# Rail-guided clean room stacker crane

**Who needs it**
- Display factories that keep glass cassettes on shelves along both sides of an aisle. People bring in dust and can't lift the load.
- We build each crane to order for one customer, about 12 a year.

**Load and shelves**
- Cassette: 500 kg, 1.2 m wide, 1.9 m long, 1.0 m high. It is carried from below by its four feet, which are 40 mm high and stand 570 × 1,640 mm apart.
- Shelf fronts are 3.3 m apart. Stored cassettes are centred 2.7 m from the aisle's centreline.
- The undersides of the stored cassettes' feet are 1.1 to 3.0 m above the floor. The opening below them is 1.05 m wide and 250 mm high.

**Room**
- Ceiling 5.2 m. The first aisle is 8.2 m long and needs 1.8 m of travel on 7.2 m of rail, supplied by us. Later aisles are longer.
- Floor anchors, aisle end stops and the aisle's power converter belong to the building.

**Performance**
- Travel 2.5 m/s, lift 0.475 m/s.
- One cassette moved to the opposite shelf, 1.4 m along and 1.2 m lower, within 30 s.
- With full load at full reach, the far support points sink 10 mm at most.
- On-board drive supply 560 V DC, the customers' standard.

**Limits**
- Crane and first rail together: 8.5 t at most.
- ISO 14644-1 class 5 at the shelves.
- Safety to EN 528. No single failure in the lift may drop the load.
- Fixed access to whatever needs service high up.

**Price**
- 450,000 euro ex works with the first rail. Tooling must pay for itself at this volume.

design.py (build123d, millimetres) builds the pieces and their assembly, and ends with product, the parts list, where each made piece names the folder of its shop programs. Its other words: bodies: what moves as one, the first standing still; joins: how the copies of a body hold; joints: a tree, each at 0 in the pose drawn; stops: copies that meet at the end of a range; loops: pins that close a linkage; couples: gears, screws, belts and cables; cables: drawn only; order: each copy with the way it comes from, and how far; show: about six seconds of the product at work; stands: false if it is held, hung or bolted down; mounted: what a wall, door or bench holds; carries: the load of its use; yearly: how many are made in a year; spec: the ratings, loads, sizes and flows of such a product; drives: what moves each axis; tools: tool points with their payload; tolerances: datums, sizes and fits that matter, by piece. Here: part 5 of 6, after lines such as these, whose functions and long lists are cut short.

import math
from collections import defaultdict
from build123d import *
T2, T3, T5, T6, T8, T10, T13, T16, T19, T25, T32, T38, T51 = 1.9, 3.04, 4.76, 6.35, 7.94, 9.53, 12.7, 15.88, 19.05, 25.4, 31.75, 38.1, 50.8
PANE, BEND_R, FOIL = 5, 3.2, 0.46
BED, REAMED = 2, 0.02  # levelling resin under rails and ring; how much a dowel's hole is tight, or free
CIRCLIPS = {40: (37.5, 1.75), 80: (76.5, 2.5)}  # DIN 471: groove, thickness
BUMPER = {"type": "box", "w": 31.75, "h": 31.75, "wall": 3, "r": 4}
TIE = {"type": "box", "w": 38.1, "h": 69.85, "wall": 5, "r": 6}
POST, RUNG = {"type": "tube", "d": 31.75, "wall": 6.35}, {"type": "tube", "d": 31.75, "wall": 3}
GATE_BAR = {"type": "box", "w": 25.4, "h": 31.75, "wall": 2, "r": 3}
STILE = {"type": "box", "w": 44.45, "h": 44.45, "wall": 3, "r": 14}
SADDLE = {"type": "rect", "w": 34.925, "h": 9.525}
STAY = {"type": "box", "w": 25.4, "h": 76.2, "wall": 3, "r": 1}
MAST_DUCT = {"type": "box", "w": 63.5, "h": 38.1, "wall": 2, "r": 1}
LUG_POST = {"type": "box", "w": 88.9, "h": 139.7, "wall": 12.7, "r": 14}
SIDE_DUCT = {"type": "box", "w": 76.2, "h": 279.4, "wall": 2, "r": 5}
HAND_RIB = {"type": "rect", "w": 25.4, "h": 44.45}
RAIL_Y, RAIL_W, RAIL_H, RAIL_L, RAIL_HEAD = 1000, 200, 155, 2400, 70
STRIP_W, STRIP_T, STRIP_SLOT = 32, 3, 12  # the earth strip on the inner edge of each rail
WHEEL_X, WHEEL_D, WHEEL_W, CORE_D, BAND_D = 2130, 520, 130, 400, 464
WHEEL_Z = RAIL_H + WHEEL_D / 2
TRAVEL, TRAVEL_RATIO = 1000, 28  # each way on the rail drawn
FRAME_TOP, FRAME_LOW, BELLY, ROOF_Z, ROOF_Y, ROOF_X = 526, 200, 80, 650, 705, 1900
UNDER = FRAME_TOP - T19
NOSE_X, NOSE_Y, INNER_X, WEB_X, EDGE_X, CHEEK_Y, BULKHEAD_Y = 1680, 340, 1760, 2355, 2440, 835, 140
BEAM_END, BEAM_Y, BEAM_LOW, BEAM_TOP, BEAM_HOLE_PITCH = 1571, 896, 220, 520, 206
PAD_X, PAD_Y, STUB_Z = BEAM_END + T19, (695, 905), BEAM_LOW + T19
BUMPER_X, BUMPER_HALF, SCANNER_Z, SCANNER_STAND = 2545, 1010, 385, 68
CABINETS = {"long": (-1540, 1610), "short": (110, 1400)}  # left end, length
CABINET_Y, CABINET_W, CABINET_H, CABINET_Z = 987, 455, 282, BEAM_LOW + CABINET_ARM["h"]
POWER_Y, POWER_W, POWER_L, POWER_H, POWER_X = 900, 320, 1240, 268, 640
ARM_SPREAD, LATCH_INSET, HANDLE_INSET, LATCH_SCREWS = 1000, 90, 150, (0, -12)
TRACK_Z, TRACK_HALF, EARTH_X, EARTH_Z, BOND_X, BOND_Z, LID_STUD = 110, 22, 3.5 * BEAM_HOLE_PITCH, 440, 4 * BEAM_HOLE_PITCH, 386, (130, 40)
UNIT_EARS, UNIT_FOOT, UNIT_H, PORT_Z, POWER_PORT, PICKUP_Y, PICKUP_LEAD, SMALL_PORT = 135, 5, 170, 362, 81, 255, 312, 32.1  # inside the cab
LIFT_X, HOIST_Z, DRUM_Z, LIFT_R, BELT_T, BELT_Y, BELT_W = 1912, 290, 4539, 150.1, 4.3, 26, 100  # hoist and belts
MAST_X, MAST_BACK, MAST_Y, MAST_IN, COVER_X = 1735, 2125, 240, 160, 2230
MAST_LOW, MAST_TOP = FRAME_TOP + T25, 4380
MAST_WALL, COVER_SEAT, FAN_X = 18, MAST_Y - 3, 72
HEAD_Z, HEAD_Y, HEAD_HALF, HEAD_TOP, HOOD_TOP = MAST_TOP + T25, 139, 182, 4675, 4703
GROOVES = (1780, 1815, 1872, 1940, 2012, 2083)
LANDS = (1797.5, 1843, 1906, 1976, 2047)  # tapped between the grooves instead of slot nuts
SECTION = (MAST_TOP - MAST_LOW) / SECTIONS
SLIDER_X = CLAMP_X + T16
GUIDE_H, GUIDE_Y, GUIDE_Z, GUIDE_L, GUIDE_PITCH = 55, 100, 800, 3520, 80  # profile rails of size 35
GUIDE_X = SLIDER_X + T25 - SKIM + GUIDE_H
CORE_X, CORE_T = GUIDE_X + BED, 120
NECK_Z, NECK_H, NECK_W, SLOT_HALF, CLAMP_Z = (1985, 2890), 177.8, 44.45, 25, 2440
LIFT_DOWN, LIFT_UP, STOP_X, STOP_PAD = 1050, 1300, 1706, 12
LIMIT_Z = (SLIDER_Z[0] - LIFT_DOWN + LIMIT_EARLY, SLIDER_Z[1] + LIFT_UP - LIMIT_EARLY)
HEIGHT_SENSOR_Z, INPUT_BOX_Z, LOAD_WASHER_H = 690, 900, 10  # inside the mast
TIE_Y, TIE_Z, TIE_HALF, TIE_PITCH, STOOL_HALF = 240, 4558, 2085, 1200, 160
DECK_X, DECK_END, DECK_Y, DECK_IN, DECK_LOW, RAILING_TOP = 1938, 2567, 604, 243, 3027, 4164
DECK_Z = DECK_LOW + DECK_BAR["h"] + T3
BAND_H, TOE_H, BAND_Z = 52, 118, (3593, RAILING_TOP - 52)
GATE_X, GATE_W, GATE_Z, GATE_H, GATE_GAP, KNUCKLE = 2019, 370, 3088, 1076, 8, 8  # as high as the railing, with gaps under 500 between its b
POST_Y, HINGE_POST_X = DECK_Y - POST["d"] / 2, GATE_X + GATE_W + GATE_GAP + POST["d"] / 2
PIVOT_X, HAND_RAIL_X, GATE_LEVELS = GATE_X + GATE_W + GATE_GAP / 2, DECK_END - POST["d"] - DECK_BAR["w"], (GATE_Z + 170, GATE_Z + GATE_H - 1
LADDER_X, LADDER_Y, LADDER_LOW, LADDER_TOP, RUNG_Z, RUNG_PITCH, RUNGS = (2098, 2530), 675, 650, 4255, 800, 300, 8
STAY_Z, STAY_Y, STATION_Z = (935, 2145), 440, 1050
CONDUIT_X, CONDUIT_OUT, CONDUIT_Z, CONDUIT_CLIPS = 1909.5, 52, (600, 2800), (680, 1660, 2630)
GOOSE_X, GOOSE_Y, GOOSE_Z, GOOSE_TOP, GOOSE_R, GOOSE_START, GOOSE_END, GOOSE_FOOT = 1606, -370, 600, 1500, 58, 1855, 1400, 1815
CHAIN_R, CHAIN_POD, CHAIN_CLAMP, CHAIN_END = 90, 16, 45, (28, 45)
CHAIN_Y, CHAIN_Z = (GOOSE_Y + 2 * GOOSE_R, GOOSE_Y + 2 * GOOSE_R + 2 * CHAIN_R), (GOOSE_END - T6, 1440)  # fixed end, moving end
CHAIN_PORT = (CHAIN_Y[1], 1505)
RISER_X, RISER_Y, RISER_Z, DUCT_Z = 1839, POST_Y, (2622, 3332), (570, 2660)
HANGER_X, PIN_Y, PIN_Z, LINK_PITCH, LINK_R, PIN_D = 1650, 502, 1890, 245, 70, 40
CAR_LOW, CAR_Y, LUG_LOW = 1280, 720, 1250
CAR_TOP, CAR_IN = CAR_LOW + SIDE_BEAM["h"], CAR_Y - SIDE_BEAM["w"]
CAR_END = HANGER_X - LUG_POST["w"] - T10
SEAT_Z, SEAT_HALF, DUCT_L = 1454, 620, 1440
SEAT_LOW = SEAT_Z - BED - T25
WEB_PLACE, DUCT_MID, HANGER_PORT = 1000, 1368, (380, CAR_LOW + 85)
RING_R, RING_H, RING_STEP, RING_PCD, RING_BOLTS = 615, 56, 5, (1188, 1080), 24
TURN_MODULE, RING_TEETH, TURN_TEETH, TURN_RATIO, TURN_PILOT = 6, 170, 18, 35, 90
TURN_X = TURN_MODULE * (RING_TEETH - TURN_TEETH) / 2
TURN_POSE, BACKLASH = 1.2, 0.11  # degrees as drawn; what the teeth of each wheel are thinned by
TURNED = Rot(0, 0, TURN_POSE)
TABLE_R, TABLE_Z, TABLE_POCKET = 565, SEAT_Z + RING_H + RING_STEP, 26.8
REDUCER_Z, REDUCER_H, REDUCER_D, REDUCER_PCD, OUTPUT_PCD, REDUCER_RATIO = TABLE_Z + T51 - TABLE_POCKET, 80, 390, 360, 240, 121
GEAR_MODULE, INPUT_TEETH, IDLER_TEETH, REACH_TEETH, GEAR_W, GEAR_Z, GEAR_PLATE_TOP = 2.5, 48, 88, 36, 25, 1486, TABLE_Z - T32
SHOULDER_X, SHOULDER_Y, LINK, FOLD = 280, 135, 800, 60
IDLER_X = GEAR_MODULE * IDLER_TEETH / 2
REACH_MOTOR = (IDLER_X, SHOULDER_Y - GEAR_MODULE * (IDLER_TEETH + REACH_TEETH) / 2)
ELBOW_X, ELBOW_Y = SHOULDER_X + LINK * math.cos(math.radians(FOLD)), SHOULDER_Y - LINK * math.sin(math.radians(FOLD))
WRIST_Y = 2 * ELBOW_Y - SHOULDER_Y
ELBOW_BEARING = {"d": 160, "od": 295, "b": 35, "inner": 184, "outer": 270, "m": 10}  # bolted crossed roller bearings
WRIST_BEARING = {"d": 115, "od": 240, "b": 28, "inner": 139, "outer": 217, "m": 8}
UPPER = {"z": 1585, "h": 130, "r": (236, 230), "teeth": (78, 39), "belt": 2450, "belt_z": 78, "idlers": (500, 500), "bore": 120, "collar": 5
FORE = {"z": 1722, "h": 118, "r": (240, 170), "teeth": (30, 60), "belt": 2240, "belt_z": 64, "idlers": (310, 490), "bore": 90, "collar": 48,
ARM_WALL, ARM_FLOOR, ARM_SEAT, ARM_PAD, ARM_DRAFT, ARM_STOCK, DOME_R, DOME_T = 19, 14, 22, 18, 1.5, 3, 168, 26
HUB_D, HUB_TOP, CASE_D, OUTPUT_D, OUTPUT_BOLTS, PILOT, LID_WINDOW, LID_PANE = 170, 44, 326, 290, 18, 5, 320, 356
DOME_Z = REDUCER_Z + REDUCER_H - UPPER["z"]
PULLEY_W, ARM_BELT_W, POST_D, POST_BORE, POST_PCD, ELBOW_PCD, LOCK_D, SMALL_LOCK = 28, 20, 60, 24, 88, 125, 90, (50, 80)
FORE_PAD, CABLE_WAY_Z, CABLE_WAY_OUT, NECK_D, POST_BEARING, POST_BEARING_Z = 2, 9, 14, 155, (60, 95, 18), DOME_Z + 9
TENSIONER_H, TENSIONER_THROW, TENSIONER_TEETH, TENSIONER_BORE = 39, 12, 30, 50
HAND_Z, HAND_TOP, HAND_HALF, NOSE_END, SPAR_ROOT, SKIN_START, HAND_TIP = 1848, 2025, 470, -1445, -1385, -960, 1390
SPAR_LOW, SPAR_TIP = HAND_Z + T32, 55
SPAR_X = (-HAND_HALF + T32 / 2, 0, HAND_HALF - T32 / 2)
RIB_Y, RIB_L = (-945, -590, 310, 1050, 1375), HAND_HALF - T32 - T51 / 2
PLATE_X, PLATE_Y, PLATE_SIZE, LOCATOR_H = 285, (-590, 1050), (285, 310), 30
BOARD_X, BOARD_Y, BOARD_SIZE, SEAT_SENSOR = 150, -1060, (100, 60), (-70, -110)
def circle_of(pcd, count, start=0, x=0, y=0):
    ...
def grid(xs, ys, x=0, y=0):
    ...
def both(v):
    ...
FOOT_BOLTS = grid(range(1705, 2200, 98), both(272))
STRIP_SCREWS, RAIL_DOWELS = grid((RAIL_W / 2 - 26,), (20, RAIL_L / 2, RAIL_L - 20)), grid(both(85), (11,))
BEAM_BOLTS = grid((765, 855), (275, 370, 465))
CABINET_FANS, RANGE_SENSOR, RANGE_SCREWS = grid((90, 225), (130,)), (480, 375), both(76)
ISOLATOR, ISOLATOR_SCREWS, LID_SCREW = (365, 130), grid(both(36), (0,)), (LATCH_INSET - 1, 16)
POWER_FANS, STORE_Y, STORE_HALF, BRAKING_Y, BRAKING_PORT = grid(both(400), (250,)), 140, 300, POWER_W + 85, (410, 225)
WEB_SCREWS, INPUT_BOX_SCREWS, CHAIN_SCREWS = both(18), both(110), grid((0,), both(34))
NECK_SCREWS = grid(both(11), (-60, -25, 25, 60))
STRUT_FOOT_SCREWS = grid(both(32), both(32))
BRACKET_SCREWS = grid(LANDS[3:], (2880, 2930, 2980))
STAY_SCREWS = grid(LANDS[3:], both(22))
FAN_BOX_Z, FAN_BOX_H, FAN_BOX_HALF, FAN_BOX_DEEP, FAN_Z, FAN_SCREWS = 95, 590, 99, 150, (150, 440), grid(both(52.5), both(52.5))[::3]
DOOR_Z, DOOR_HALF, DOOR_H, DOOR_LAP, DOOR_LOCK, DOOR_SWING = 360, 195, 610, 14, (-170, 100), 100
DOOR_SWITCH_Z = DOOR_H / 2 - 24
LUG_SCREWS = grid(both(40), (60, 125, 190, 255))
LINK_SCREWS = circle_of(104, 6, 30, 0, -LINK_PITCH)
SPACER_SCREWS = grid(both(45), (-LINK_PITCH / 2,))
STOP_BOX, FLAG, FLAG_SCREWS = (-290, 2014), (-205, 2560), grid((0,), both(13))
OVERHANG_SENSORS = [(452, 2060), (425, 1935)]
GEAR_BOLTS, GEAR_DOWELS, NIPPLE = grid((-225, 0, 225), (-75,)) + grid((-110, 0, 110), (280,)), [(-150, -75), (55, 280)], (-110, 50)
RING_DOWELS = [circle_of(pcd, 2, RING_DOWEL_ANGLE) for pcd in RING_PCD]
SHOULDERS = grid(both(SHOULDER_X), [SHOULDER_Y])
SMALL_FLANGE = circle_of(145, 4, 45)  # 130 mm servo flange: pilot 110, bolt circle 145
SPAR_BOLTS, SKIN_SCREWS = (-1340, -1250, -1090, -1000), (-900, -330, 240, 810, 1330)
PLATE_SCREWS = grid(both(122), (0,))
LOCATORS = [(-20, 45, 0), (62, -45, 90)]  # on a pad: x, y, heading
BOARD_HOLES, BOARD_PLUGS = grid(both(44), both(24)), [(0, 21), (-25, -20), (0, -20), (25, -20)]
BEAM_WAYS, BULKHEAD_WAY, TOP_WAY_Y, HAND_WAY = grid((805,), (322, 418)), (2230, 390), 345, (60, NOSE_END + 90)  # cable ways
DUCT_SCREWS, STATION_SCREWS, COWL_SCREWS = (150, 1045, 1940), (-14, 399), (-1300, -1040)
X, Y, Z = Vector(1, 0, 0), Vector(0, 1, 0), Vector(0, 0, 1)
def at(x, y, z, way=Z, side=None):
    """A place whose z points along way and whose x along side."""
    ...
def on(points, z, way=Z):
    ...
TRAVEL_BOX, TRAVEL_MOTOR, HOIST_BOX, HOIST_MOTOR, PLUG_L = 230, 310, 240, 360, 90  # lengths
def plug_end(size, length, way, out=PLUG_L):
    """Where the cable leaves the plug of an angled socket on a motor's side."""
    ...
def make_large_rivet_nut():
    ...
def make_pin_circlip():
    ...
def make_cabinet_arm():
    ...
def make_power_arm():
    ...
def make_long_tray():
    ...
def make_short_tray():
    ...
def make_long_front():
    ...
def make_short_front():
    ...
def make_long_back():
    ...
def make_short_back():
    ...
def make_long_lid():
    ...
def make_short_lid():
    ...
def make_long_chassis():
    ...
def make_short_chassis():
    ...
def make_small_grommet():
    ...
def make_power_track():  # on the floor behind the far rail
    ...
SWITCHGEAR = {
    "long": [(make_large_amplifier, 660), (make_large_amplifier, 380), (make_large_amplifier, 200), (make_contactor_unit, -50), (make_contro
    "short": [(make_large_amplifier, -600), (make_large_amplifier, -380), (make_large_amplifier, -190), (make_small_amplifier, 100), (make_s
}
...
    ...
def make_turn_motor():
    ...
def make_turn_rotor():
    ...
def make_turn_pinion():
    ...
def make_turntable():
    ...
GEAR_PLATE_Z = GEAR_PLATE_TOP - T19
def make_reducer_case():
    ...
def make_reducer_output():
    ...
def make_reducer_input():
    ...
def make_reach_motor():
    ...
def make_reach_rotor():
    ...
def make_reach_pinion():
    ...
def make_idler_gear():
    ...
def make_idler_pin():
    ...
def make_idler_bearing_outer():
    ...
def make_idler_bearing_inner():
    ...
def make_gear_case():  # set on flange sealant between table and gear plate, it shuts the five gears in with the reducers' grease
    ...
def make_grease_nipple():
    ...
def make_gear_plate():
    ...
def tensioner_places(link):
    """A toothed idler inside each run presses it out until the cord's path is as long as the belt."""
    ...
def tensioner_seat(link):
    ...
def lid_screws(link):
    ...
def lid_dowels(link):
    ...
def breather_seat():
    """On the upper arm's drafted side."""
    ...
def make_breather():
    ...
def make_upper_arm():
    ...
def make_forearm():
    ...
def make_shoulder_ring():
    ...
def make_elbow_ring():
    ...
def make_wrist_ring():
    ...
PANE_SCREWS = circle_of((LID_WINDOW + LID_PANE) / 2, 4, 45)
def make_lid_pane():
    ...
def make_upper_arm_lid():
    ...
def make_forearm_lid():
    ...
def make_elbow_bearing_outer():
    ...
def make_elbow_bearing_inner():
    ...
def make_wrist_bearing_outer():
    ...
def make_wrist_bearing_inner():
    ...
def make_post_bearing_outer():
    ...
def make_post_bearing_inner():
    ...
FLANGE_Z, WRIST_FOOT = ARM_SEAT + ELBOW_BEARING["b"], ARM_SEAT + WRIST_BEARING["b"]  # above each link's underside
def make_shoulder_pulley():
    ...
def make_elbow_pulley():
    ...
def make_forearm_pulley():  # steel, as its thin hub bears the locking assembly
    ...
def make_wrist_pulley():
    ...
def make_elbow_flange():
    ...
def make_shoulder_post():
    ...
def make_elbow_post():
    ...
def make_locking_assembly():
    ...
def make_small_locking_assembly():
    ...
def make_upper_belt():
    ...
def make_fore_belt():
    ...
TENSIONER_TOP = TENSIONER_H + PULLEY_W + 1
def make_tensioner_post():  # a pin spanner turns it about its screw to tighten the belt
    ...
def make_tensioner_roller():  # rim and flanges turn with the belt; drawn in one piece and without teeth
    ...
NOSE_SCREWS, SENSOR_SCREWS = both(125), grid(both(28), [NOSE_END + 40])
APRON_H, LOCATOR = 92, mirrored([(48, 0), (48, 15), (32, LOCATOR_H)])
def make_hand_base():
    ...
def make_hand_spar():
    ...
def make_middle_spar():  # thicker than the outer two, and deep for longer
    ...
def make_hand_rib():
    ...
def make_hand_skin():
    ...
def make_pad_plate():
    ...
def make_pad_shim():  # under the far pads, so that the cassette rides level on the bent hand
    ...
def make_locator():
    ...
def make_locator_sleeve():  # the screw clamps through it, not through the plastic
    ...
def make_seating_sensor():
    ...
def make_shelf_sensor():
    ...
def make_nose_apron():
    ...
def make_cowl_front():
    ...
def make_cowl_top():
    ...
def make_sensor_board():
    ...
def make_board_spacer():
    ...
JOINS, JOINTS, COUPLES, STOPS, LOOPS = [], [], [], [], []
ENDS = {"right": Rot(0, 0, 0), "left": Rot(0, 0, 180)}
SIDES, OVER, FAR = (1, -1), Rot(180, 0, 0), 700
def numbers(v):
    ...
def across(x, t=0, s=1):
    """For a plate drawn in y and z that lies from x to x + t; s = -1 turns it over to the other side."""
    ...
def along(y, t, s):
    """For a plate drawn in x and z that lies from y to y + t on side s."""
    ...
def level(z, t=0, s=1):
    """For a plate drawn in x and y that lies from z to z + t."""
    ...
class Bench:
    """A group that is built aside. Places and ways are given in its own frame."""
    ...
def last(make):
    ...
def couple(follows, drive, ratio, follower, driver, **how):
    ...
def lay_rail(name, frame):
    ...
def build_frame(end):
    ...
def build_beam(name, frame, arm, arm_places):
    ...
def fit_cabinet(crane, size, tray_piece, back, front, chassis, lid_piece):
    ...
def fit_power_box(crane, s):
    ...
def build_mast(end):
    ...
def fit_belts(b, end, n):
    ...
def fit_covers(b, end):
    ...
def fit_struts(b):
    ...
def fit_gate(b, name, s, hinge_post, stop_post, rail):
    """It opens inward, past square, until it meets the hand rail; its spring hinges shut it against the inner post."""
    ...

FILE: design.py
def fit_platform(mast, end):
    b = mast.aside("platform")
    z, r, tops = DECK_LOW + BAR / 2, POST["d"] / 2, {}
    edge, frame = b.put(make_deck_edge, at(DECK_END - BAR / 2, -DECK_Y, z, Y)), []
    for s in SIDES:
        joists = [b.put(make_deck_joist, at(DECK_X, s * y, z, X), weld=edge) for y in (DECK_IN + BAR / 2, DECK_Y - BAR / 2)]
        b.put(make_deck_end, at(DECK_X + BAR / 2, s * (DECK_IN + BAR), z, Y * s), weld=joists)
        b.put(make_platform_bracket, along(MAST_Y, T10, s), -Z, weld=[joists[0], edge])
        frame += joists
    deck = b.put(make_platform_deck, level(DECK_Z - T3), weld=[edge, *frame])

    def post(x, y):
        tube = b.put(make_railing_post, Pos(x, y, DECK_Z), weld=deck)
        tops[tube] = Pos(x, y, RAILING_TOP)
        return tube

    bands = [(make_outer_toe_board, make_inner_toe_board, DECK_Z, TOE_H)] + [(make_outer_band, make_inner_band, z, BAND_H) for z in BAND_Z]
    outer = [post(DECK_END - r, y) for y in (-POST_Y, -190, 190, POST_Y)]
    rail = b.put(make_hand_rail, at(HAND_RAIL_X + BAR / 2, 4 - DECK_Y, RAILING_TOP - BAR / 2, Y), weld=outer)
    for s in SIDES:
        hinged, inner = post(HINGE_POST_X, s * POST_Y), [post(DECK_X + r, s * y) for y in (POST_Y, DECK_IN + r + 4)]
        outer.append(hinged)
        for _, make, z, height in bands:
            band = b.put(make, level(z, height, s), -X, weld=inner)
            if end == "right" and s < 0 and height == TOE_H:
                arm = b.put(make_riser_arm, at(DECK_X - T3, -RISER_Y, z + height / 2, -X), -X, weld=band)
                riser = b.put(make_riser, Pos(RISER_X, -RISER_Y, RISER_Z[0]), -X, weld=arm)
                b.put(make_riser_head, Pos(RISER_X, -RISER_Y, RISER_Z[1] - 20), weld=riser)
        fit_gate(b, f"{end} gate {1 + (s < 0)}", s, hinged, inner[0], rail)
    for make, _, z, _ in bands:
        b.put(make, level(z), X, weld=outer)
    for tube, top in tops.items():
        b.put(make_post_plug, top, press=tube)
    mast.take(b, X)
    mast.screws(10, 25, [at(x, s * (MAST_Y + T10), z, Y * s) for s in SIDES for x, z in BRACKET_SCREWS])
    mast.screws(8, 20, [at(LANDS[2], s * (MAST_Y + T3), z + height / 2, Y * s) for s in SIDES for _, _, z, height in bands])


def fit_ladder(mast):
    b, stiles, rungs = mast.aside("ladder"), [], []
    levels = [RUNG_Z + k * RUNG_PITCH for k in range(RUNGS)]
    x0, x1 = LADDER_X[0] + STILE["w"] / 2, LADDER_X[1] - STILE["w"] / 2
    stiles.append(b.put(make_ladder_stile, Pos(LADDER_X[0], LADDER_Y, LADDER_LOW)))
    for z in levels:
        saddle = b.put(make_rung_saddle, at(x0 + SADDLE["h"] / 2, LADDER_Y, z - 45, Z, Y), X, weld=stiles[0])
        rung = b.put(make_ladder_rung, at(x0 + SADDLE["h"], LADDER_Y, z, X), X, weld=saddle)
        rungs.append(b.put(make_rung_saddle, at(x1 - SADDLE["h"] / 2, LADDER_Y, z - 45, Z, Y), X, weld=rung))
    stiles.append(b.put(make_station_stile, Pos(LADDER_X[1], LADDER_Y, LADDER_LOW), X, weld=rungs))
    for z in STAY_Z:
        long = b.put(make_long_stay, at(LADDER_X[0], STILE_BACK, z, -Y), -Y, weld=stiles[0])
        short = b.put(make_short_stay, at(LADDER_X[1], STILE_BACK, z, -Y), -Y, weld=stiles[1])
        b.put(make_cross_stay, at(LADDER_X[0] + STAY["w"] / 2, STAY_Y + STAY["w"] / 2, z, X), -Y, weld=[long, short])
        b.put(make_stay_foot, Pos(0, 0, z) * along(MAST_Y, T10, 1), -Y, weld=long)
    for z in REST_Z:
        b.put(make_ladder_rest, at(LADDER_X[1], STILE_BACK, z, -Y), -Y, weld=stiles[1])
    for x, stile in zip(LADDER_X, stiles):
        for z, way in ((LADDER_TOP, Z), (LADDER_LOW, -Z)):
            b.put(make_stile_cap, at(x, LADDER_Y, z, way), way, press=stile)
    station = Pos(LADDER_X[1] + STILE["w"] / 2, LADDER_Y, STATION_Z)
    b.rivet_nuts(make_large_rivet_nut, [station * at(0, 0, z, X) for z in STATION_SCREWS], stiles[1])
    b.put(make_control_station, station, X)
    b.screws(5, 12, [station * at(3, 0, z, X) for z in STATION_SCREWS])
    mast.take(b, [Y * 3, X * 900])
    mast.screws(10, 25, [at(x, MAST_Y + T10, z + v, Y) for z in STAY_Z for x, v in STAY_SCREWS])
    mast.screws(8, 16, [at(REST_SCREW, DECK_Y, z, -Y) for z in REST_Z], out=200, then=[-X * 40, Z * 90, X * FAR])


def fit_chain_end(b, n, make, carrier, way):
    place = Pos(GOOSE_X, CHAIN_Y[n], CHAIN_Z[n])
    seat = b.put(make, place, way, 200, weld=carrier)
    b.put(make_small_grommet, place * OVER, -Z, 60, press=seat)
    b.put(make_chain_clamp, place * level(-CHAIN_CLAMP), -Z, 60)
    b.screws(6, 55, [place * q for q in on(CHAIN_SCREWS, -CHAIN_CLAMP, -Z)])


def fit_conduits(mast):
    y = -MAST_Y - CONDUIT_OUT
    b = mast.aside("conduit")
    tube = b.put(make_conduit, Pos(CONDUIT_X, y, CONDUIT_Z[0]))
    for z in CONDUIT_CLIPS:
        b.put(make_conduit_clip, at(CONDUIT_X, -MAST_Y, z + T25 / 2, -Z), Z, 2300, weld=tube)
    b.put(make_conduit_head, Pos(CONDUIT_X, y, CONDUIT_Z[1] - 20), weld=tube)
    mast.take(b, -Y, 150)
    mast.screws(8, 30, [at(x, -MAST_Y - 14, z, -Y) for x, z in grid((LANDS[1], LANDS[3]), CONDUIT_CLIPS)], out=150)
    mast.put(make_mast_duct, Pos(LANDS[0], -MAST_Y - MAST_DUCT["h"] / 2, DUCT_Z[0]), -Y, 150)
    mast.screws(6, 16, [at(LANDS[0], -MAST_Y - MAST_DUCT["wall"], DUCT_Z[0] + z, -Y) for z in DUCT_SCREWS])


def fit_gooseneck(crane):
    b, foot = crane.aside("gooseneck"), Pos(GOOSE_FOOT, GOOSE_Y, FRAME_TOP)
    stand = b.put(make_gooseneck_stand, at(GOOSE_FOOT - T25 / 2, GOOSE_Y, GOOSE_Z, X), weld=b.put(make_strut_foot, foot))
    neck = b.put(make_gooseneck, way=-X, weld=stand)
    b.put(make_small_grommet, at(GOOSE_START, GOOSE_Y, GOOSE_Z, X), X, press=neck)
    fit_chain_end(b, 0, make_chain_flange, neck, -Z)
    crane.take(b, [-Y * 36, X * 110, -Y * 45, X * 40, Z * 200, -Y * 900])
    crane.screws(10, 25, [foot * q for q in on(STRUT_FOOT_SCREWS, T13)])


def fit_pin(b, end, y, z):
    head = at(HANGER_X - FORK_PLAY[end] - T32, y, z, -X)
    if end == "right":
        b.unit([(make_link_cushion, at(HANGER_X + T38 * (s > 0), y, z, X * s)) for s in SIDES], Y * math.copysign(1, y), 200)
    b.put(make_swing_pin if end == "right" else make_link_pin, head, -X, 130)
    b.put(make_pin_circlip, head * Pos(0, 0, -pin_grip(end) - CIRCLIPS[PIN_D][1]), X, 30)


def link_faces(end, y):
    """The two cheeks of a link, each with its counterbores outward."""
    return [at(HANGER_X - FORK_PLAY[end], y, PIN_Z, -X, -Y), at(HANGER_X + T38 + FORK_PLAY[end], y, PIN_Z, X, Y)]


def fit_swing_link(b, y):
    link = b.aside(f"link {y}")
    link.put(make_link_spacer, at(HANGER_X, y, PIN_Z, X))
    for cheek in link_faces("right", y):
        link.put(make_swing_shim, cheek * level(-FORK_PLAY["right"]), Plane(cheek).z_dir)
        link.put(make_swing_link, cheek, Plane(cheek).z_dir)
        link.screws(8, 40, [cheek * q for q in on(SPACER_SCREWS, T32 - 8.6)])
    b.take(link, Y * math.copysign(1, y))
    fit_pin(b, "right", y, PIN_Z)


def fit_fixed_link(b, y):
    """It is built round hanger and lug once the carriage stands between the masts."""
    b.put(make_link_spacer, at(HANGER_X, y, PIN_Z, X), -X, 60)
    for cheek in link_faces("left", y):
        b.put(make_fixed_shim, cheek * level(-FORK_PLAY["left"]), Plane(cheek).z_dir, 60)
        b.put(make_fixed_link, cheek, Plane(cheek).z_dir, 60)
        b.screws(8, 40, [cheek * q for q in on(SPACER_SCREWS + LINK_SCREWS, T32 - 8.6)])
    fit_pin(b, "left", y, PIN_Z)


def fit_hanger(b, end):
    face = across(HANGER_X, T38, -1)
    plate = b.aside("hanger", face)
    hanger = plate.put(make_hanger)
    for y in both(PIN_Y):
        plate.put(make_link_bush, Pos(y, PIN_Z), press=hanger)
    b.take(plate, -X)
    b.screws(10, 50, [face * q for q in on([(y, z + v) for z in NECK_Z for y, v in NECK_SCREWS], T38 - 10.6)])
    if end == "left":
        b.put(make_stop_station, face * Pos(*STOP_BOX, T38), -X)
        b.screws(5, 16, [face * q for q in on(grid(both(30), (0,), *STOP_BOX), T38 + 5)], out=150)
        b.put(make_level_flag, face * at(FLAG[0], FLAG[1] + 25, T38, -Y), -X)
        b.buttons(5, 12, [face * Pos(*FLAG) * q for q in on(FLAG_SCREWS, T38 + T3)])
    else:
        b.unit([(make_overhang_sensor, at(HANGER_X + T38, -y, z, X)) for y, z in OVERHANG_SENSORS], X, 40)
        b.screws(5, 35, [at(HANGER_X + T38 + 24, -y, z, X) for y, z in OVERHANG_SENSORS])
        for y in both(PIN_Y):
            fit_swing_link(b, y)


def weld_carriage(b):
    z = (CAR_LOW + CAR_TOP) / 2
    seat = b.put(make_ring_seat, level(SEAT_LOW))
    beams = [b.put(make_side_beam, at(-CAR_END, s * (CAR_Y + CAR_IN) / 2, z, X), Y * s, weld=seat) for s in SIDES]
    for e, turn in zip(SIDES, ENDS.values()):
        b.put(make_cross_web, turn * across(SEAT_HALF), weld=[seat, *beams])
        b.put(make_cross_web, turn * across(WEB_PLACE), weld=beams)
        wall = b.put(make_end_bulkhead, turn * across(CAR_END), X * e, weld=beams)
        for s in SIDES:
            b.put(make_lug_post, turn * Pos(HANGER_X - LUG_POST["w"] / 2, s * PIN_Y, CAR_LOW), X * e, weld=wall)
            b.put(make_strike_plate, turn * level(CAR_LOW, T19, s), -Z, weld=wall)
    for e, turn in zip(SIDES, ENDS.values()):
        for s in SIDES:
            b.put(make_deck_quarter, turn * level(CAR_TOP, T3, s), weld=beams[e * s < 0])
    b.put(make_cable_hoop, across(CAR_END - 52), weld="Deck quarter-2")
    for s, x in ((-1, -DUCT_L - 6), (-1, 6), (1, -DUCT_L - 6)):
        start = at(x, s * (CAR_Y + SIDE_DUCT["w"] / 2), DUCT_MID, X)
        duct = b.put(make_side_duct, start, Y * s, weld=beams[s < 0])
        for offset in (-T3, DUCT_L):
            b.put(make_duct_cap, start * Pos(0, 0, offset), Y * s, weld=duct)


def build_table():
    b = Bench("turntable", "table", TURNED)
    b.put(make_turntable, level(TABLE_Z))
    gears = b.aside("gears")
    plate, inputs, idlers = gears.put(make_gear_plate, level(GEAR_PLATE_Z)), {}, {}
    for s, side in zip(SIDES, ENDS):
        seat = Pos(s * SHOULDER_X, SHOULDER_Y, REDUCER_Z)
        parts = [(make_reducer_case, seat), (make_reducer_output, seat, f"{side} upper arm"), (make_reducer_input, seat * Rot(0, 0, 180 / INPUT_TEETH * (s < 0)), b.hinge(f"{side} input", "table", seat))]
        inputs[side] = b.unit(parts)
        b.screws(12, 35, [seat * q for q in on(circle_of(REDUCER_PCD, 12, 15), 16)])
        pin = gears.put(make_idler_pin, Pos(s * IDLER_X, SHOULDER_Y, GEAR_PLATE_TOP), press=plate)
        middle = Pos(s * IDLER_X, SHOULDER_Y, GEAR_Z)
        wheel = gears.aside(f"{side} idler", middle, b.hinge(f"{side} idler", "table", middle))
        idlers[side] = wheel.put(make_idler_gear, Rot(0, 0, 180 / IDLER_TEETH * (s > 0)))
        outer, inner = wheel.unit([(make_idler_bearing_outer, Location()), (make_idler_bearing_inner, Location(), "table")], -Z)
        JOINS.extend([[outer, idlers[side], "press"], [inner, pin, "press"]])
        gears.take(wheel)
    flange = at(*REACH_MOTOR, GEAR_PLATE_Z, -Z)
    _, rotor = gears.unit([(make_reach_motor, flange), (make_reach_rotor, flange, b.hinge("reach rotor", "table", flange))], -Z)
    gears.screws(8, 30, [flange * q for q in on(SMALL_FLANGE, 14)])
    pinion = gears.put(make_reach_pinion, Pos(*REACH_MOTOR, GEAR_Z), body="reach rotor", press=rotor)  # shrunk on: at 150 C it slides onto the keyed shaft
    gears.put(make_grease_nipple, at(*NIPPLE, GEAR_PLATE_Z, -Z), -Z)
    b.dowels(10, 70, on(GEAR_DOWELS, GEAR_PLATE_Z + 70, -Z), last(make_turntable))
    b.put(make_gear_case, level(GEAR_PLATE_TOP), -Z)
    b.take(gears, -Z)
    b.screws(12, 70, on(GEAR_BOLTS, GEAR_PLATE_Z, -Z))
    b.unit([(make_shoulder_post, q) for q in on(SHOULDERS[::-1], GEAR_PLATE_Z)], -Z)
    b.screws(10, 30, on([q for x, y in SHOULDERS for q in circle_of(POST_PCD, 6, 30, x, y)], GEAR_PLATE_Z - 12, -Z))
    couple("right input", "reach", REDUCER_RATIO, inputs["right"][2], inputs["right"][1], unit=True)
    couple("right idler", "right input", -INPUT_TEETH / IDLER_TEETH, idlers["right"], inputs["right"][2])
    couple("reach rotor", "right idler", -IDLER_TEETH / REACH_TEETH, pinion, idlers["right"])
    couple("left idler", "right idler", -1, idlers["left"], idlers["right"])
    couple("left input", "left idler", -IDLER_TEETH / INPUT_TEETH, inputs["left"][2], idlers["left"])
    couple("left shoulder", "left input", 1 / REDUCER_RATIO, inputs["left"][1], inputs["left"][2], unit=True)
    return b


def fit_belt(b, link, home, belt_piece, sun_piece, lock, post, body, sun_body):
    """The fixed pulley on its post, the belt and its two tensioners, which stand loose until the belt lies between their flanges."""
    place, idlers = home * level(link["belt_z"]), tensioner_places(link)
    sun = b.put(sun_piece, place, body=sun_body)
    b.put(lock, place, body=sun_body, press=[sun, post])  # it slides in, and its screws clamp both ways
    for x, y in idlers:
        t = b.aside(f"{body} tensioner {y > 0}", home * Pos(x, y, tensioner_seat(link)), body)
        t.put(make_tensioner_roller, level(TENSIONER_H), press=t.put(make_tensioner_post))
        b.take(t)
    belt = b.put(belt_piece, place * level((PULLEY_W - ARM_BELT_W) / 2), "threaded", body=body)
    b.screws(12, 80, [home * Pos(x + TENSIONER_THROW, y, tensioner_seat(link) + TENSIONER_TOP - 12.6) for x, y in idlers], body)
    return sun, belt


def fit_bearing(b, link, home, outer, inner, body, next_body):
    size, seat = link["bearing"], home * Pos(LINK, 0, ARM_SEAT)
    b.unit([(outer, seat, body), (inner, seat, next_body)])
    b.screws(size["m"], 45 if link is UPPER else 40, [seat * q for q in on(circle_of(size["outer"], 12, 15), size["b"] - size["m"] - 0.6)], body)


def fit_lid(b, link, home, make, tub, body):
    top = link["h"]
    b.dowels(8, 30, [home * q for q in on(lid_dowels(link), top - 31)], last(tub), body)
    b.put(make, home * level(top - T16), body=body)
    b.screws(8, 25, [home * q for q in on(lid_screws(link), top - 8.6)], body)
    b.put(make_lid_pane, home * level(top - PANE), body=body)
    b.screws(5, 12, [home * q for q in on(PANE_SCREWS, top)], body, "Button screw")


def fit_arm(b, s, side):
    upper, fore = f"{side} upper arm", f"{side} forearm"
    home = Pos(s * SHOULDER_X, SHOULDER_Y, UPPER["z"]) * Rot(0, 0, -90 + s * (90 - FOLD))
    elbow = home * Pos(LINK, 0, 0)
    shoulder = b.hinge("reach" if s > 0 else "left shoulder", "table", home, moves=upper, **({"range": [0, 2 * FOLD]} if s > 0 else {}))
    tub = b.put(make_upper_arm, home, body=upper)
    b.put(make_breather, home * breather_seat(), Plane(home * breather_seat()).z_dir, 30, upper)
    ring, _ = b.unit([(make_post_bearing_outer, home * level(POST_BEARING_Z), upper), (make_post_bearing_inner, home * level(POST_BEARING_Z))])
    JOINS.append([ring, tub, "press"])
    b.put(make_shoulder_ring, home * level(DOME_Z + DOME_T), body=upper)
    b.screws(12, 40, [home * q for q in on(circle_of(OUTPUT_PCD, OUTPUT_BOLTS), DOME_Z + DOME_T + T5)], upper)
    post = b.put(make_elbow_post, elbow * level(ARM_PAD), body=upper)
    b.screws(10, 30, [elbow * q for q in on(circle_of(POST_PCD, 6, 30), ARM_PAD + 12)], upper)
    fit_bearing(b, UPPER, home, make_elbow_bearing_outer, make_elbow_bearing_inner, upper, fore)
    b.put(make_elbow_flange, elbow * level(FLANGE_Z), body=fore)
    b.screws(10, 40, [elbow * q for q in on(circle_of(ELBOW_BEARING["inner"], 12, 15), UPPER["belt_z"] - 10.6)], fore)
    planet = b.put(make_elbow_pulley, elbow * level(UPPER["belt_z"]), body=fore)
    sun, belt = fit_belt(b, UPPER, home, make_upper_belt, make_shoulder_pulley, make_locking_assembly, f"Shoulder post-{1 + (s < 0)}", upper, "table")
    fit_lid(b, UPPER, home, make_upper_arm_lid, make_upper_arm, upper)
    bend = b.hinge(f"{side} elbow", upper, elbow * level(FLANGE_Z - 15), moves=fore)
    couple(bend, shoulder, -2, planet, sun, belt=belt)

    home = Pos(s * ELBOW_X, ELBOW_Y, FORE["z"]) * Rot(0, 0, -90 - s * (90 - FOLD))
    wrist = home * Pos(LINK, 0, WRIST_FOOT)
    b.put(make_forearm, home, body=fore)
    b.put(make_elbow_ring, home * level(HUB_TOP), body=fore)
    b.screws(12, 120, [home * q for q in on(circle_of(ELBOW_PCD, 12, 15), HUB_TOP + T6)], fore)
    fit_bearing(b, FORE, home, make_wrist_bearing_outer, make_wrist_bearing_inner, fore, "hand")
    planet = b.put(make_wrist_pulley, wrist, body="hand")
    sun, belt = fit_belt(b, FORE, home, make_fore_belt, make_forearm_pulley, make_small_locking_assembly, post, fore, upper)
    fit_lid(b, FORE, home, make_forearm_lid, make_forearm, fore)
    if s > 0:
        couple(b.hinge("wrist", fore, wrist * level(-14), moves="hand"), bend, -0.5, planet, sun, belt=belt)
    else:
        LOOPS.append({"between": [fore, "hand"], "at": numbers((b.frame * wrist * level(-14)).position), "axis": [0, 0, 1]})


def build_hand():
    b = Bench("hand", "hand", TURNED)
    b.put(make_hand_base, level(HAND_Z))
    spars = b.unit([(make_hand_spar, across(x - T32 / 2)) if x else (make_middle_spar, across(-T51 / 2)) for x in SPAR_X])
    b.screws(12, 45, on(grid(SPAR_X, SPAR_BOLTS), HAND_Z + 12.6, -Z))
    for s, y in grid(SIDES, RIB_Y):
        b.put(make_hand_rib, at(s * T51 / 2, y, HAND_TOP - HAND_RIB["h"] / 2, X * s, Y * s), weld=[spars[1], spars[1 + s]])
    b.put(make_hand_skin, level(HAND_TOP))
    b.buttons(5, 12, on(grid(SPAR_X, SKIN_SCREWS), HAND_TOP + T3))
    for s in SIDES:
        for e, y in zip((-1, 1), PLATE_Y):
            top = HAND_TOP + T3 + T8 + T10 * (e > 0)
            if e > 0:
                b.put(make_pad_shim, Pos(s * PLATE_X, y, HAND_TOP + T3))
            spot = lambda u, v: (s * (PLATE_X + u), y + e * v)
            b.put(make_pad_plate, at(s * PLATE_X, y, top - T8 * (s == e), Z * (s * e), X * s))
            b.buttons(6, 30 if e > 0 else 20, on([spot(*q) for q in PLATE_SCREWS], top))
            blocks = [Pos(*spot(u, v), top) * Rot(0, 0, heading) for u, v, heading in LOCATORS]
            b.unit([(make_locator, q) for q in blocks])
            b.unit([(make_locator_sleeve, q * hole) for q in blocks for hole in on(circle_of(36, 2), 0)])
            b.screws(6, 30, [q * hole for q in blocks for hole in on(circle_of(36, 2), LOCATOR_H - 6.6)])
            if s == e:
                b.put(make_seating_sensor, at(*spot(*SEAT_SENSOR), top, Z, X * s))
                b.screws(4, 20, [at(*spot(*SEAT_SENSOR), top + 14)])
    b.put(make_shelf_sensor, at(0, SENSOR_SCREWS[0][1], HAND_Z, -Z), -Z)
    b.screws(5, 70, on(SENSOR_SCREWS, HAND_Z - 55, -Z))
    feet = [(BOARD_X + x, BOARD_Y + y) for x, y in BOARD_HOLES]
    b.unit([(make_board_spacer, q) for q in on(feet, SPAR_LOW)])
    b.put(make_sensor_board, Pos(BOARD_X, BOARD_Y, SPAR_LOW + 8))
    b.screws(3, 16, on(feet, SPAR_LOW + 9.6))
    b.put(make_nose_apron, level(HAND_Z), -Y)
    b.buttons(5, 12, [at(x, NOSE_END - T2, HAND_Z + T32 / 2, -Y) for x in NOSE_SCREWS])
    return b


def sharing(bench, name, body, frame):
    """Work on the same bench, but in another frame."""
    view = Bench(name, body, frame)
    view.steps = bench.steps
    return view

def build_carriage():
    b = Bench("carriage", "carriage")
    weld_carriage(b)
    fit_chain_end(b, 1, make_chain_bracket, "End bulkhead-1", X)
    for e, (end, turn) in zip(SIDES, ENDS.items()):
        for port in (CHAIN_PORT, HANGER_PORT):
            b.put(make_small_grommet, turn * at(CAR_END + T10, *port, X), X * e, press=f"End bulkhead-{1 + (e < 0)}")
        for y in both(PIN_Y):
            b.put(make_swing_lug if end == "right" else make_fixed_lug, turn * at(HANGER_X, y, PIN_Z, X), X * e)
            if end == "right":
                b.put(make_link_bush, at(HANGER_X, y, PIN_Z - LINK_PITCH, X), X, press=last(make_swing_lug))
            b.screws(10, 40, [turn * at(HANGER_X + T38 - 10.6, y + u, LUG_LOW + v, X) for u, v in LUG_SCREWS])
    b.hinge("turn", "carriage", level(SEAT_Z + RING_H / 2), moves="table", range=[-45 - TURN_POSE, 225 - TURN_POSE])
    b.put(make_ring_bed, level(SEAT_Z - BED), glue=last(make_ring_seat))
    outer, ring = b.unit([(make_slewing_outer, level(SEAT_Z)), (make_slewing_inner, TURNED * level(SEAT_Z), "table")])
    b.dowels(10, 80, on(RING_DOWELS[0][:1], SEAT_Z + RING_H - 80), outer)
    b.screws(12, 70, on(circle_of(RING_PCD[0], RING_BOLTS, 7.5), SEAT_Z + RING_H - 12.6))
    b.dowels(10, 40, [TURNED * q for q in on(RING_DOWELS[1], TABLE_Z - 19)], ring, "table")
    box, phase = at(TURN_X, 0, SEAT_LOW, -Z), TURN_POSE * RING_TEETH / TURN_TEETH
    motor = TURN_MOTOR_PLACE
    shaft, rotor = b.hinge("turn pinion", "carriage", box), b.hinge("turn rotor", "carriage", motor)
    drive = b.unit([(make_turn_gearbox, box), (make_turn_output, box * Rot(0, 0, -phase), shaft), (make_turn_motor, motor), (make_turn_rotor, motor, rotor)], -Z)
    for q in on(SMALL_FLANGE, 14):
        b.screws(8, 35, [box * q], then=[((box * q).position - (box * level(14)).position) * 0.5])
    pinion = b.put(make_turn_pinion, Pos(TURN_X, 0, SEAT_LOW + TURN_STUB - TURN_PINION_W) * Rot(0, 0, phase), body=shaft, press=drive[1])
    pin, = b.dowels(10, 80, on(RING_DOWELS[0][1:], SEAT_Z + RING_H - 80), outer)
    JOINS.append([pin, last(make_ring_seat), "press"])
    couple(shaft, "turn", RING_TEETH / TURN_TEETH, pinion, ring)
    couple(rotor, shaft, TURN_RATIO, drive[3], drive[1], unit=True)
    b.take(build_table())
    table = sharing(b, "table", "table", TURNED)
    table.screws(12, 60, on(circle_of(RING_PCD[1], RING_BOLTS, 7.5), TABLE_Z + T51 - 12.6))
    for s, side in zip(SIDES, ENDS):
        fit_arm(table, s, side)
    b.take(build_hand())
    hand = sharing(b, "hand", "hand", TURNED)
    hand.unit([(make_wrist_ring, Pos(x, WRIST_Y, SPAR_LOW)) for x in both(SHOULDER_X)])
    hand.screws(8, 130, on([q for x in both(SHOULDER_X) for q in circle_of(WRIST_BEARING["inner"], 12, 15, x, WRIST_Y)], SPAR_LOW + T5))
    cowl = hand.aside("cowl")
    cowl.put(make_cowl_front, level(HAND_Z + APRON_H - 10), -Z, weld=cowl.put(make_cowl_top, level(HAND_TOP)))
    b.take(cowl)
    hand.buttons(5, 12, on(grid(SPAR_X[::2], COWL_SCREWS), HAND_TOP + T3))
    return b


def fit_tie(crane):
    for x, s in grid(both(LIFT_X), SIDES):
        stool = crane.aside(f"stool {x} {s}", Pos(x, s * TIE_Y, HEAD_Z))
        low = stool.put(make_stool_plate)
        web = stool.put(make_stool_web, at(0, T10 / 2, T10, -Y), weld=low)
        stool.put(make_stool_rib, level(T10) * across(-T10 / 2, T10, s), weld=[low, web])
        stool.put(make_stool_plate, level(T10 + STOOL_H), weld=web)
        crane.take(stool)
    rows = [[(x + u, y) for x, u in grid(both(LIFT_X), both(STOOL_HALF))] for y in both(TIE_Y)]
    for bolts in rows:
        crane.screws(10, 25, on(bolts, HEAD_Z + T10))
    b, z = crane.aside("tie"), TIE_Z + TIE["h"] / 2
    near, gussets = b.put(make_tie_bar, at(-TIE_HALF, -TIE_Y, z, X)), []
    for x in (-TIE_PITCH, 0, TIE_PITCH):
        gusset = b.put(make_tie_gusset, at(x, -RUNG_HALF, z, -Y), Y, weld=near)
        rung = b.put(make_tie_rung, at(x, -RUNG_HALF, z, Y), Y, weld=gusset)
        gussets.append(b.put(make_tie_gusset, at(x, RUNG_HALF, z, Y), Y, weld=rung))
    far = b.put(make_tie_bar, at(-TIE_HALF, TIE_Y, z, X), Y, weld=gussets)
    for e, s in grid(SIDES, SIDES):
        b.put(make_nut_bar, Pos(e * LIFT_X, s * TIE_Y, TIE_Z + TIE["wall"]), X * e, weld=far if s > 0 else near)
        b.put(make_tie_cap, at(e * TIE_HALF, s * TIE_Y, z, X * e), X * e, weld=far if s > 0 else near)
    crane.take(b)
    for bolts in rows:
        crane.screws(10, 25, on(bolts, TIE_Z - T10, -Z))


def build_crane():
    b = Bench("crane", "base")
    for name, frame in zip(("near", "far"), ENDS.values()):
        b.take(lay_rail(name, frame))
    b.put(make_power_track, at(-RAIL_L, POWER_Y + PICKUP_Y, 0, X), body="floor")
    JOINTS.append({"name": "travel", "type": "slide", "on": "floor", "moves": "base", "at": [0, -RAIL_Y, RAIL_H], "axis": [1, 0, 0], "range": both(TRAVEL)})
    JOINTS.append({"name": "lift", "type": "slide", "on": "base", "moves": "carriage", "at": [GUIDE_X - 20, GUIDE_Y, CLAMP_Z], "axis": [0, 0, 1], "range": [-LIFT_DOWN, LIFT_UP]})
    b.take(build_frame("right"), X, RAIL_L)
    cabinet_arms = [-left - length / 2 + x for left, length in CABINETS.values() for x in both(ARM_SPREAD / 2)]
    b.take(build_beam("near", ENDS["left"], make_cabinet_arm, cabinet_arms))
    b.take(build_beam("far", ENDS["right"], make_power_arm, [x + u for x, u in grid(both(POWER_X), both(ARM_SPREAD / 2))]))
    b.take(build_frame("left"), -X, RAIL_L)
    for end in ENDS:
        here = sharing(b, end, "base", ENDS[end])
        for s in SIDES:
            here.screws(16, 35, [at(BEAM_END, s * y, z, -X) for y, z in BEAM_BOLTS], then=[-Y * s * 250])
    fit_cabinet(b, "long", make_long_tray, make_long_back, make_long_front, make_long_chassis, make_long_lid)
    fit_cabinet(b, "short", make_short_tray, make_short_back, make_short_front, make_short_chassis, make_short_lid)
    for s in SIDES:
        fit_power_box(b, s)
    for n, end in enumerate(ENDS, 1):
        here = sharing(b, end, "base", ENDS[end])
        b.take(build_mast(end))
        here.screws(16, 25, on(FOOT_BOLTS, MAST_LOW - 16.6))
        here.put(make_clamp_base, at(SLIDER_X, 0, CLAMP_Z, -X), -X, body="carriage")
        fit_belts(here, end, n)
        fit_covers(here, end)
        if end == "right":
            fit_conduits(here)
        fit_platform(here, end)
        fit_ladder(here)
        fit_struts(here)
        fit_hanger(sharing(b, end, "carriage", ENDS[end]), end)
    b.take(build_carriage(), -Y, 3200)
    for y in both(PIN_Y):  # the right pins slide in their bushes, 4 each way in all, as the masts' distance varies; one body with the carriage
        fit_pin(sharing(b, "right", "carriage", ENDS["right"]), "right", y, PIN_Z - LINK_PITCH)
        fit_fixed_link(sharing(b, "left", "carriage", ENDS["left"]), y)
    fit_gooseneck(b)
    STOPS.append({"joint": "lift", "at": -LIFT_DOWN, "between": ["Strike plate-1", "Lift buffer-1"]})
    fit_tie(b)
    return b.steps


ORDER = build_crane()


CABLES = []
PLUG_Z, WIRING_Z, CEILING_Z = CABINET_Z + T2 + T8 + UNIT_H + 14, 490, 475
GREY_CABLE, EARTH_WIRE, SIGNAL_D, CONTROLLER = "#c8c8c8 plastic", "#8cb82c plastic", 6, len(SWITCHGEAR["long"]) - 1


def cable(d, way, finish="black rubber"):
    """way lists the corners, and the name of each body that carries the next ones; bends are 3.2 diameters, or a corner's fourth number."""
    body, points, through = "base", [], []
    for item in way:
        if isinstance(item, str):
            body = item
        else:
            points.append((body, Vector(tuple(item)[:3]), (*item, 3.2 * d)[3]))
    legs = [b - a for (_, a, _), (_, b, _) in zip(points, points[1:])]
    for k, (body, corner, radius) in enumerate(points):
        u, v = legs[max(k - 1, 0)], legs[min(k, len(legs) - 1)]
        room = min(u.length * (0.95 if k == 1 else 0.49), v.length * (0.95 if k == len(legs) - 1 else 0.49))
        back = min(room, radius * max(1, math.tan(math.radians(u.get_angle(v) / 2))))
        for leg, offset in ((u, 0),) if u is v else ((u, -back), (v, back)):
            through.append([body, [round(c, 1) for c in corner + leg.normalized() * offset], numbers(leg.normalized())])
    CABLES.append({"d": d, "finish": finish, "through": through})


def placed(frame, *points):
    return [(frame * Pos(q)).position for q in points]


def from_plug(size, n, pin):
    """Up from a pin in the row of plugs on a cabinet's unit."""
    left, length = CABINETS[size]
    return [(left + length / 2 - SWITCHGEAR[size][n][1], -CABINET_Y - CABINET_W / 2 + pin, z) for z in (PLUG_Z, WIRING_Z)]


def from_isolator(pin):
    return [(CABINETS["long"][0] + 40, pin - CABINET_Y - ISOLATOR[0], z) for z in (CABINET_Z + ISOLATOR[1] + 50, WIRING_Z)]


def into_beam(port, u, v):
    """Out of a cabinet by a port; u and v place the cable in its bundle."""
    x = port * BEAM_HOLE_PITCH + u
    return [(x, -CABINET_Y - 60 + v, WIRING_Z), (x, -CABINET_Y - 60 + v, PORT_Z + v), (x, u - BEAM_Y + 65, PORT_Z + v)]


def into_frame(s, way, u, v):
    """From a beam on side s into the end frame, by the lower or the upper way."""
    y, z = BEAM_WAYS[way]
    return [(BEAM_END - 105, s * (y + 28) + u, z + v), (BEAM_END - 35, s * y + u, z + v), (PAD_X + 65, s * y + u, z + v), (INNER_X - 5, s * 745 + u, 365 + 35 * way + v)]


def to_bulkhead(s, u, v):
    return [(1830 + u, s * 640, CEILING_Z + v), (1960 + u, s * 235, CEILING_Z + v)]


def through_bulkheads(s, u, v):
    x, z = BULKHEAD_WAY
    return to_bulkhead(s, u, v) + [(x + u, s * 262, CEILING_Z + v), (x + u, s * 190, z + 20 + v)]


def into_input_box(y):
    return [(CORE_X + CORE_T + 17, y, z) for z in (MAST_LOW - 30, INPUT_BOX_Z - 100)]


def wire_mast(end):
    """Limit and height sensors, load washers, door and gates go to the input box behind the door."""
    front, back, under, (x, z) = CORE_X - 12, CORE_X + CORE_T + 17, MAST_LOW - 30, BULKHEAD_WAY
    runs = [[(front, 12, level_z), (front, y, level_z), (front, y, under)] + into_input_box(y - 52) for level_z, y in zip((HEIGHT_SENSOR_Z, *LIMIT_Z), (32, 37, 42))]
    door = MAST_LOW + DOOR_Z + DOOR_SWITCH_Z
    runs.append([(COVER_X - T2 - 24, 0, door), (LIFT_X + 200, 8, door), (back, 8, door), (back, 8, INPUT_BOX_Z + 100)])
    for s in SIDES:
        y, high, down = s * (HEAD_Y + T25 / 2), HEAD_TOP + LOAD_WASHER_H / 2, LIFT_X + 163
        runs.append([(LIFT_X + 12.5, y, high), (down, y, high), (down, 16 * s, high), (down, 16 * s, MAST_TOP - 40), (back, 16 * s, MAST_TOP - 140), (back, 16 * s, INPUT_BOX_Z + 100)])
        gate = [(GATE_X + GATE_BAR["w"] / 2, s * (DECK_Y + out), GATE_LEVELS[0]) for out in (24, 38)] + [(DECK_X + 16, s * (DECK_Y + out), q) for out, q in ((T13 + 5, GATE_LEVELS[0]), (8, DECK_LOW - 14))]
        groove = [(GROOVES[3] - 8, s * (MAST_Y + 20), DECK_LOW - 14), (GROOVES[3], s * (MAST_Y + 4), DECK_LOW - 60)] + [(GROOVES[3], s * (MAST_Y - 7), q) for q in (DECK_LOW - 120, MAST_LOW + 20)]
        frame = [(GROOVES[3], s * 290, MAST_LOW + 20)] + [(CONDUIT_X + 12, s * TOP_WAY_Y, q) for q in (MAST_LOW + 20, UNDER - 14)] + [(x - 30, s * 200, UNDER - 14), (x - 30, s * 200, z + 30), (x - 30, 3 * s, z + 30)]
        runs.append(gate + groove + frame + [(LIFT_X + 165, 3 * s, z + 70)] + into_input_box(3 * s))
    for run in runs:
        cable(4, placed(ENDS[end], *run), GREY_CABLE)


def wire_end(end, s, size, port, amplifiers):
    """The drives, the power box and the safety gear of one end; s is the side of its frame that the cabinets are on."""
    frame, (x, z) = ENDS[end], BULKHEAD_WAY
    socket, (plug,) = CHEEK_Y - TRAVEL_BOX - TRAVEL_MOTOR, placed(at(LIFT_X, HOIST_FACE + HOIST_BOX, HOIST_Z, Y, X), plug_end(180, HOIST_MOTOR, -Z))
    travel = lambda side: [(WHEEL_X, side * (socket - 70), WHEEL_Z), (WHEEL_X, side * socket, WHEEL_Z)]
    over = through_bulkheads(s, 10, 10) + [(x + 10, 215, z + 30), (2060, 215, CEILING_Z), (plug.X, 300, CEILING_Z)] if s < 0 else [(plug.X, 700, 420)]
    hoist = over + [(plug.X, plug.Y - 90, 420), plug - Y * 90, plug]
    runs = [(14, 10, 10, hoist), (12, -10, -10, to_bulkhead(s, -10, -10) + travel(s)), (12, -10, 10, through_bulkheads(s, -10, 10) + [(x - 10, -s * (socket - 70), WHEEL_Z)] + travel(-s))]
    for n, (d, u, v, run) in zip(amplifiers, runs):
        cable(d, from_plug(size, n, -20) + into_beam(port, u, v) + placed(frame, *into_frame(s, 1, u, v), *run))

    box, y, top = -s * POWER_X, POWER_Y + PICKUP_Y, PLUG_Z - T8
    cable(14, [(box - reach, y, CABINET_Z - 60) for reach in (260, PICKUP_LEAD)] + [(box - PICKUP_LEAD, y, WIRING_Z), (box - 70, y, WIRING_Z), (box - 70, y, top)])
    cable(14, [(box + 40, y, top), (box + 40, y, WIRING_Z), (box + 40, POWER_Y + STORE_Y, WIRING_Z), (box + 40, POWER_Y + STORE_Y, top)])
    port_x, port_z = box + BRAKING_PORT[0], CABINET_Z + BRAKING_PORT[1]
    cable(12, [(box + 75, y, top), (box + 75, y, port_z), (port_x, y, port_z), (port_x, POWER_Y + BRAKING_Y, port_z), (port_x, POWER_Y + BRAKING_Y, CABINET_Z + 110)])
    for pin, (fan_x, fan_y) in zip((-40, -25), POWER_FANS):
        cable(4, [(box + pin, y, top), (box + pin, y, top + 25), (box + fan_x, POWER_Y + fan_y + 20, top + 25), (box + fan_x, POWER_Y + fan_y + 20, CABINET_Z + T2 + 36)], GREY_CABLE)
    out = [(box, y, top), (box, y, WIRING_Z)] + [(box - s * POWER_PORT, *q) for q in ((POWER_Y + 70, WIRING_Z), (POWER_Y + 70, PORT_Z), (BEAM_Y - 70, PORT_Z), (BEAM_Y - 25, BEAM_TOP - 25))]
    out.append((-s * (BEAM_END - 250), BEAM_Y - 25, BEAM_TOP - 25))
    crossing = [into_frame(side, 1, 10, -10) + through_bulkheads(side, 10, -10) for side in (-s, s)]
    cable(14, out + placed(frame, *crossing[0], *crossing[1][::-1]) + (from_isolator(22 + 9 * s) + into_beam(-3.5, 12 * s, 0))[::-1], GREY_CABLE)

    outside = lambda u, v: to_bulkhead(s, u, v) + [(2250, s * 205 + u, CEILING_Z + v), (2320, s * 205 + u, 375 + v), (2410, s * 205 + u, 375 + v)]
    stay, station = STAY_Z[0] - STAY["h"] / 2 - 4, LADDER_X[1] + 70
    mast_side = through_bulkheads(s, 13, 13) + [(x + 13, 195, z + 45), (2060, 195, 455)] if s < 0 else [(1840, 640, 455)]
    runs = [(-13, 13, outside(-13, 13) + [(2455, s * 205, SCANNER_Z - 80), (2455, s * 50, SCANNER_Z - 80)]),
            (0, 13, outside(0, 13) + [(2460, s * 205, 260)] + [(BUMPER_X + BUMPER["w"] + 6, s * 205, q) for q in (260, FRAME_LOW + BUMPER["h"] / 2 + 12.5)]),
            (13, 13, mast_side + [(CONDUIT_X, TOP_WAY_Y, 455), (CONDUIT_X, TOP_WAY_Y, MAST_LOW + 30), (LADDER_X[0], MAST_Y + 8, MAST_LOW + 60), (LADDER_X[0], MAST_Y + 16, stay),
                                  (LADDER_X[0], STAY_Y + 12, stay), (LADDER_X[1], STAY_Y + 12, stay), (station, LADDER_Y - 55, stay), (station, LADDER_Y - 55, STATION_Z)])]
    for u, height in zip((-13, 0), FAN_Z):
        level_z = MAST_LOW + SECTION + FAN_BOX_Z + height
        rise = [(x + u, u, z), (LIFT_X + 158, u, z + 50), (LIFT_X + 158, u, level_z), (COVER_X + FAN_X, u, level_z), (COVER_X + FAN_X, -s * (FAN_BOX_HALF - 37), level_z)]
        runs.append((u, -13, through_bulkheads(s, u, -26) + rise))
    runs.append((13, -13, through_bulkheads(s, 13, -26) + [(x + 13, 13, z), (LIFT_X + 165, 13, z + 50)] + into_input_box(13)))
    y, z = s * RANGE_SENSOR[0], RANGE_SENSOR[1]
    runs.append((0, 20, to_bulkhead(s, 0, 20) + [(WEB_X - 55, s * 235, CEILING_Z + 20), (WEB_X - 55, y, CEILING_Z + 20), (WEB_X - 55, y, z + 50)]))
    for k, (u, v, run) in enumerate(runs):
        cable(SIGNAL_D, from_plug("long", CONTROLLER, 13 * k + 3 * s) + into_beam(-1.5, u + 3 * s, v * (1 + 0.3 * s)) + placed(frame, *into_frame(s, 0, u, v), *run), GREY_CABLE)


def wire_cabinets():
    """Plus and minus of the 560 V bus, and the control bus with its 24 V, run from unit to unit."""
    for pin in (-30, -12):
        cable(10, from_isolator(pin) + from_plug("long", 3, pin - 45)[::-1])
    for d, pin, port_v, long_units in ((10, 76, 14, (0, 1, 2, 3)), (10, 52, 2, (0, 1, 2, 3)), (8, 25, -14, (0, 1, 2, 3, 4, CONTROLLER))):
        chain = [("long", n) for n in long_units] + [("short", n) for n in range(4, -1, -1)]
        for a, b in zip(chain, chain[1:]):
            between = into_beam(-1.5, 22, port_v) + into_beam(1.5, 0, port_v)[::-1] if a[0] != b[0] else []
            cable(d, from_plug(*a, pin - 6 - 90 * (a[1] == CONTROLLER)) + between + from_plug(*b, pin + 6 - 90 * (b[1] == CONTROLLER))[::-1])
    cable(8, from_plug("long", 3, -20) + from_plug("long", 4, -20)[::-1], GREY_CABLE)  # the converter is fed ahead of the contactors
    for size, n in (("long", 0), ("short", 4)):
        for pin, (y, z) in zip((-60, -80), CABINET_FANS):
            cable(4, from_plug(size, n, pin) + [(CABINETS[size][0] + 24, -CABINET_Y - y, q) for q in (WIRING_Z, CABINET_Z + z + 60)], GREY_CABLE)


def wire_earth():
    """From each lid to its box, from the box to the beam, and from each rail's strip to the building's earth."""
    for y in both(RAIL_Y - STRIP_SCREWS[0][0]):
        cable(7, [(-1.5 * RAIL_L - x, y, z) for x, z in ((-16, RAIL_H + STRIP_T + 3.5), (35, RAIL_H + STRIP_T + 3.5), (35, 3.5), (150, 3.5))], EARTH_WIRE)
    for e in SIDES:
        for s, wall, height, lids in ((-1, CABINET_Y, CABINET_H, SIDES), (1, POWER_Y, POWER_H, (1,))):
            x, y, inside = e * EARTH_X, s * (wall + T2 + 10), s * (BEAM_Y - T10 - 10)
            cable(4, [(x, y, EARTH_Z - 3), (x, y, BOND_Z), (x, inside, BOND_Z), (e * (BOND_X - 3), inside, BOND_Z)], EARTH_WIRE)
            for k in lids:
                slack = [(x + LID_STUD[0] * k, s * (wall + LID_STUD[1]), z) for z in (CABINET_Z + height - 14, PORT_Z - 60)] + [(x + 55 * k, y, z) for z in (PORT_Z - 60, EARTH_Z)]
                cable(4, slack + [(x + 3 * k, y, EARTH_Z)], EARTH_WIRE)


def chain_way(pod, lane=0):
    """The energy chain hangs in a U between its clamps; at the top of the lift its fixed leg is still 10 long."""
    x, near, far, radius = GOOSE_X + pod * CHAIN_POD, CHAIN_Y[0] - lane, CHAIN_Y[1] + lane, CHAIN_R + lane
    fixed, moving = (z - CHAIN_CLAMP for z in CHAIN_Z)
    bottom = fixed - 10 - LIFT_UP / 2 - radius
    return [(x, near, fixed + CHAIN_POD), (x, near, bottom, radius), (x, far, bottom, radius), "carriage", (x, far, moving + CHAIN_POD)]
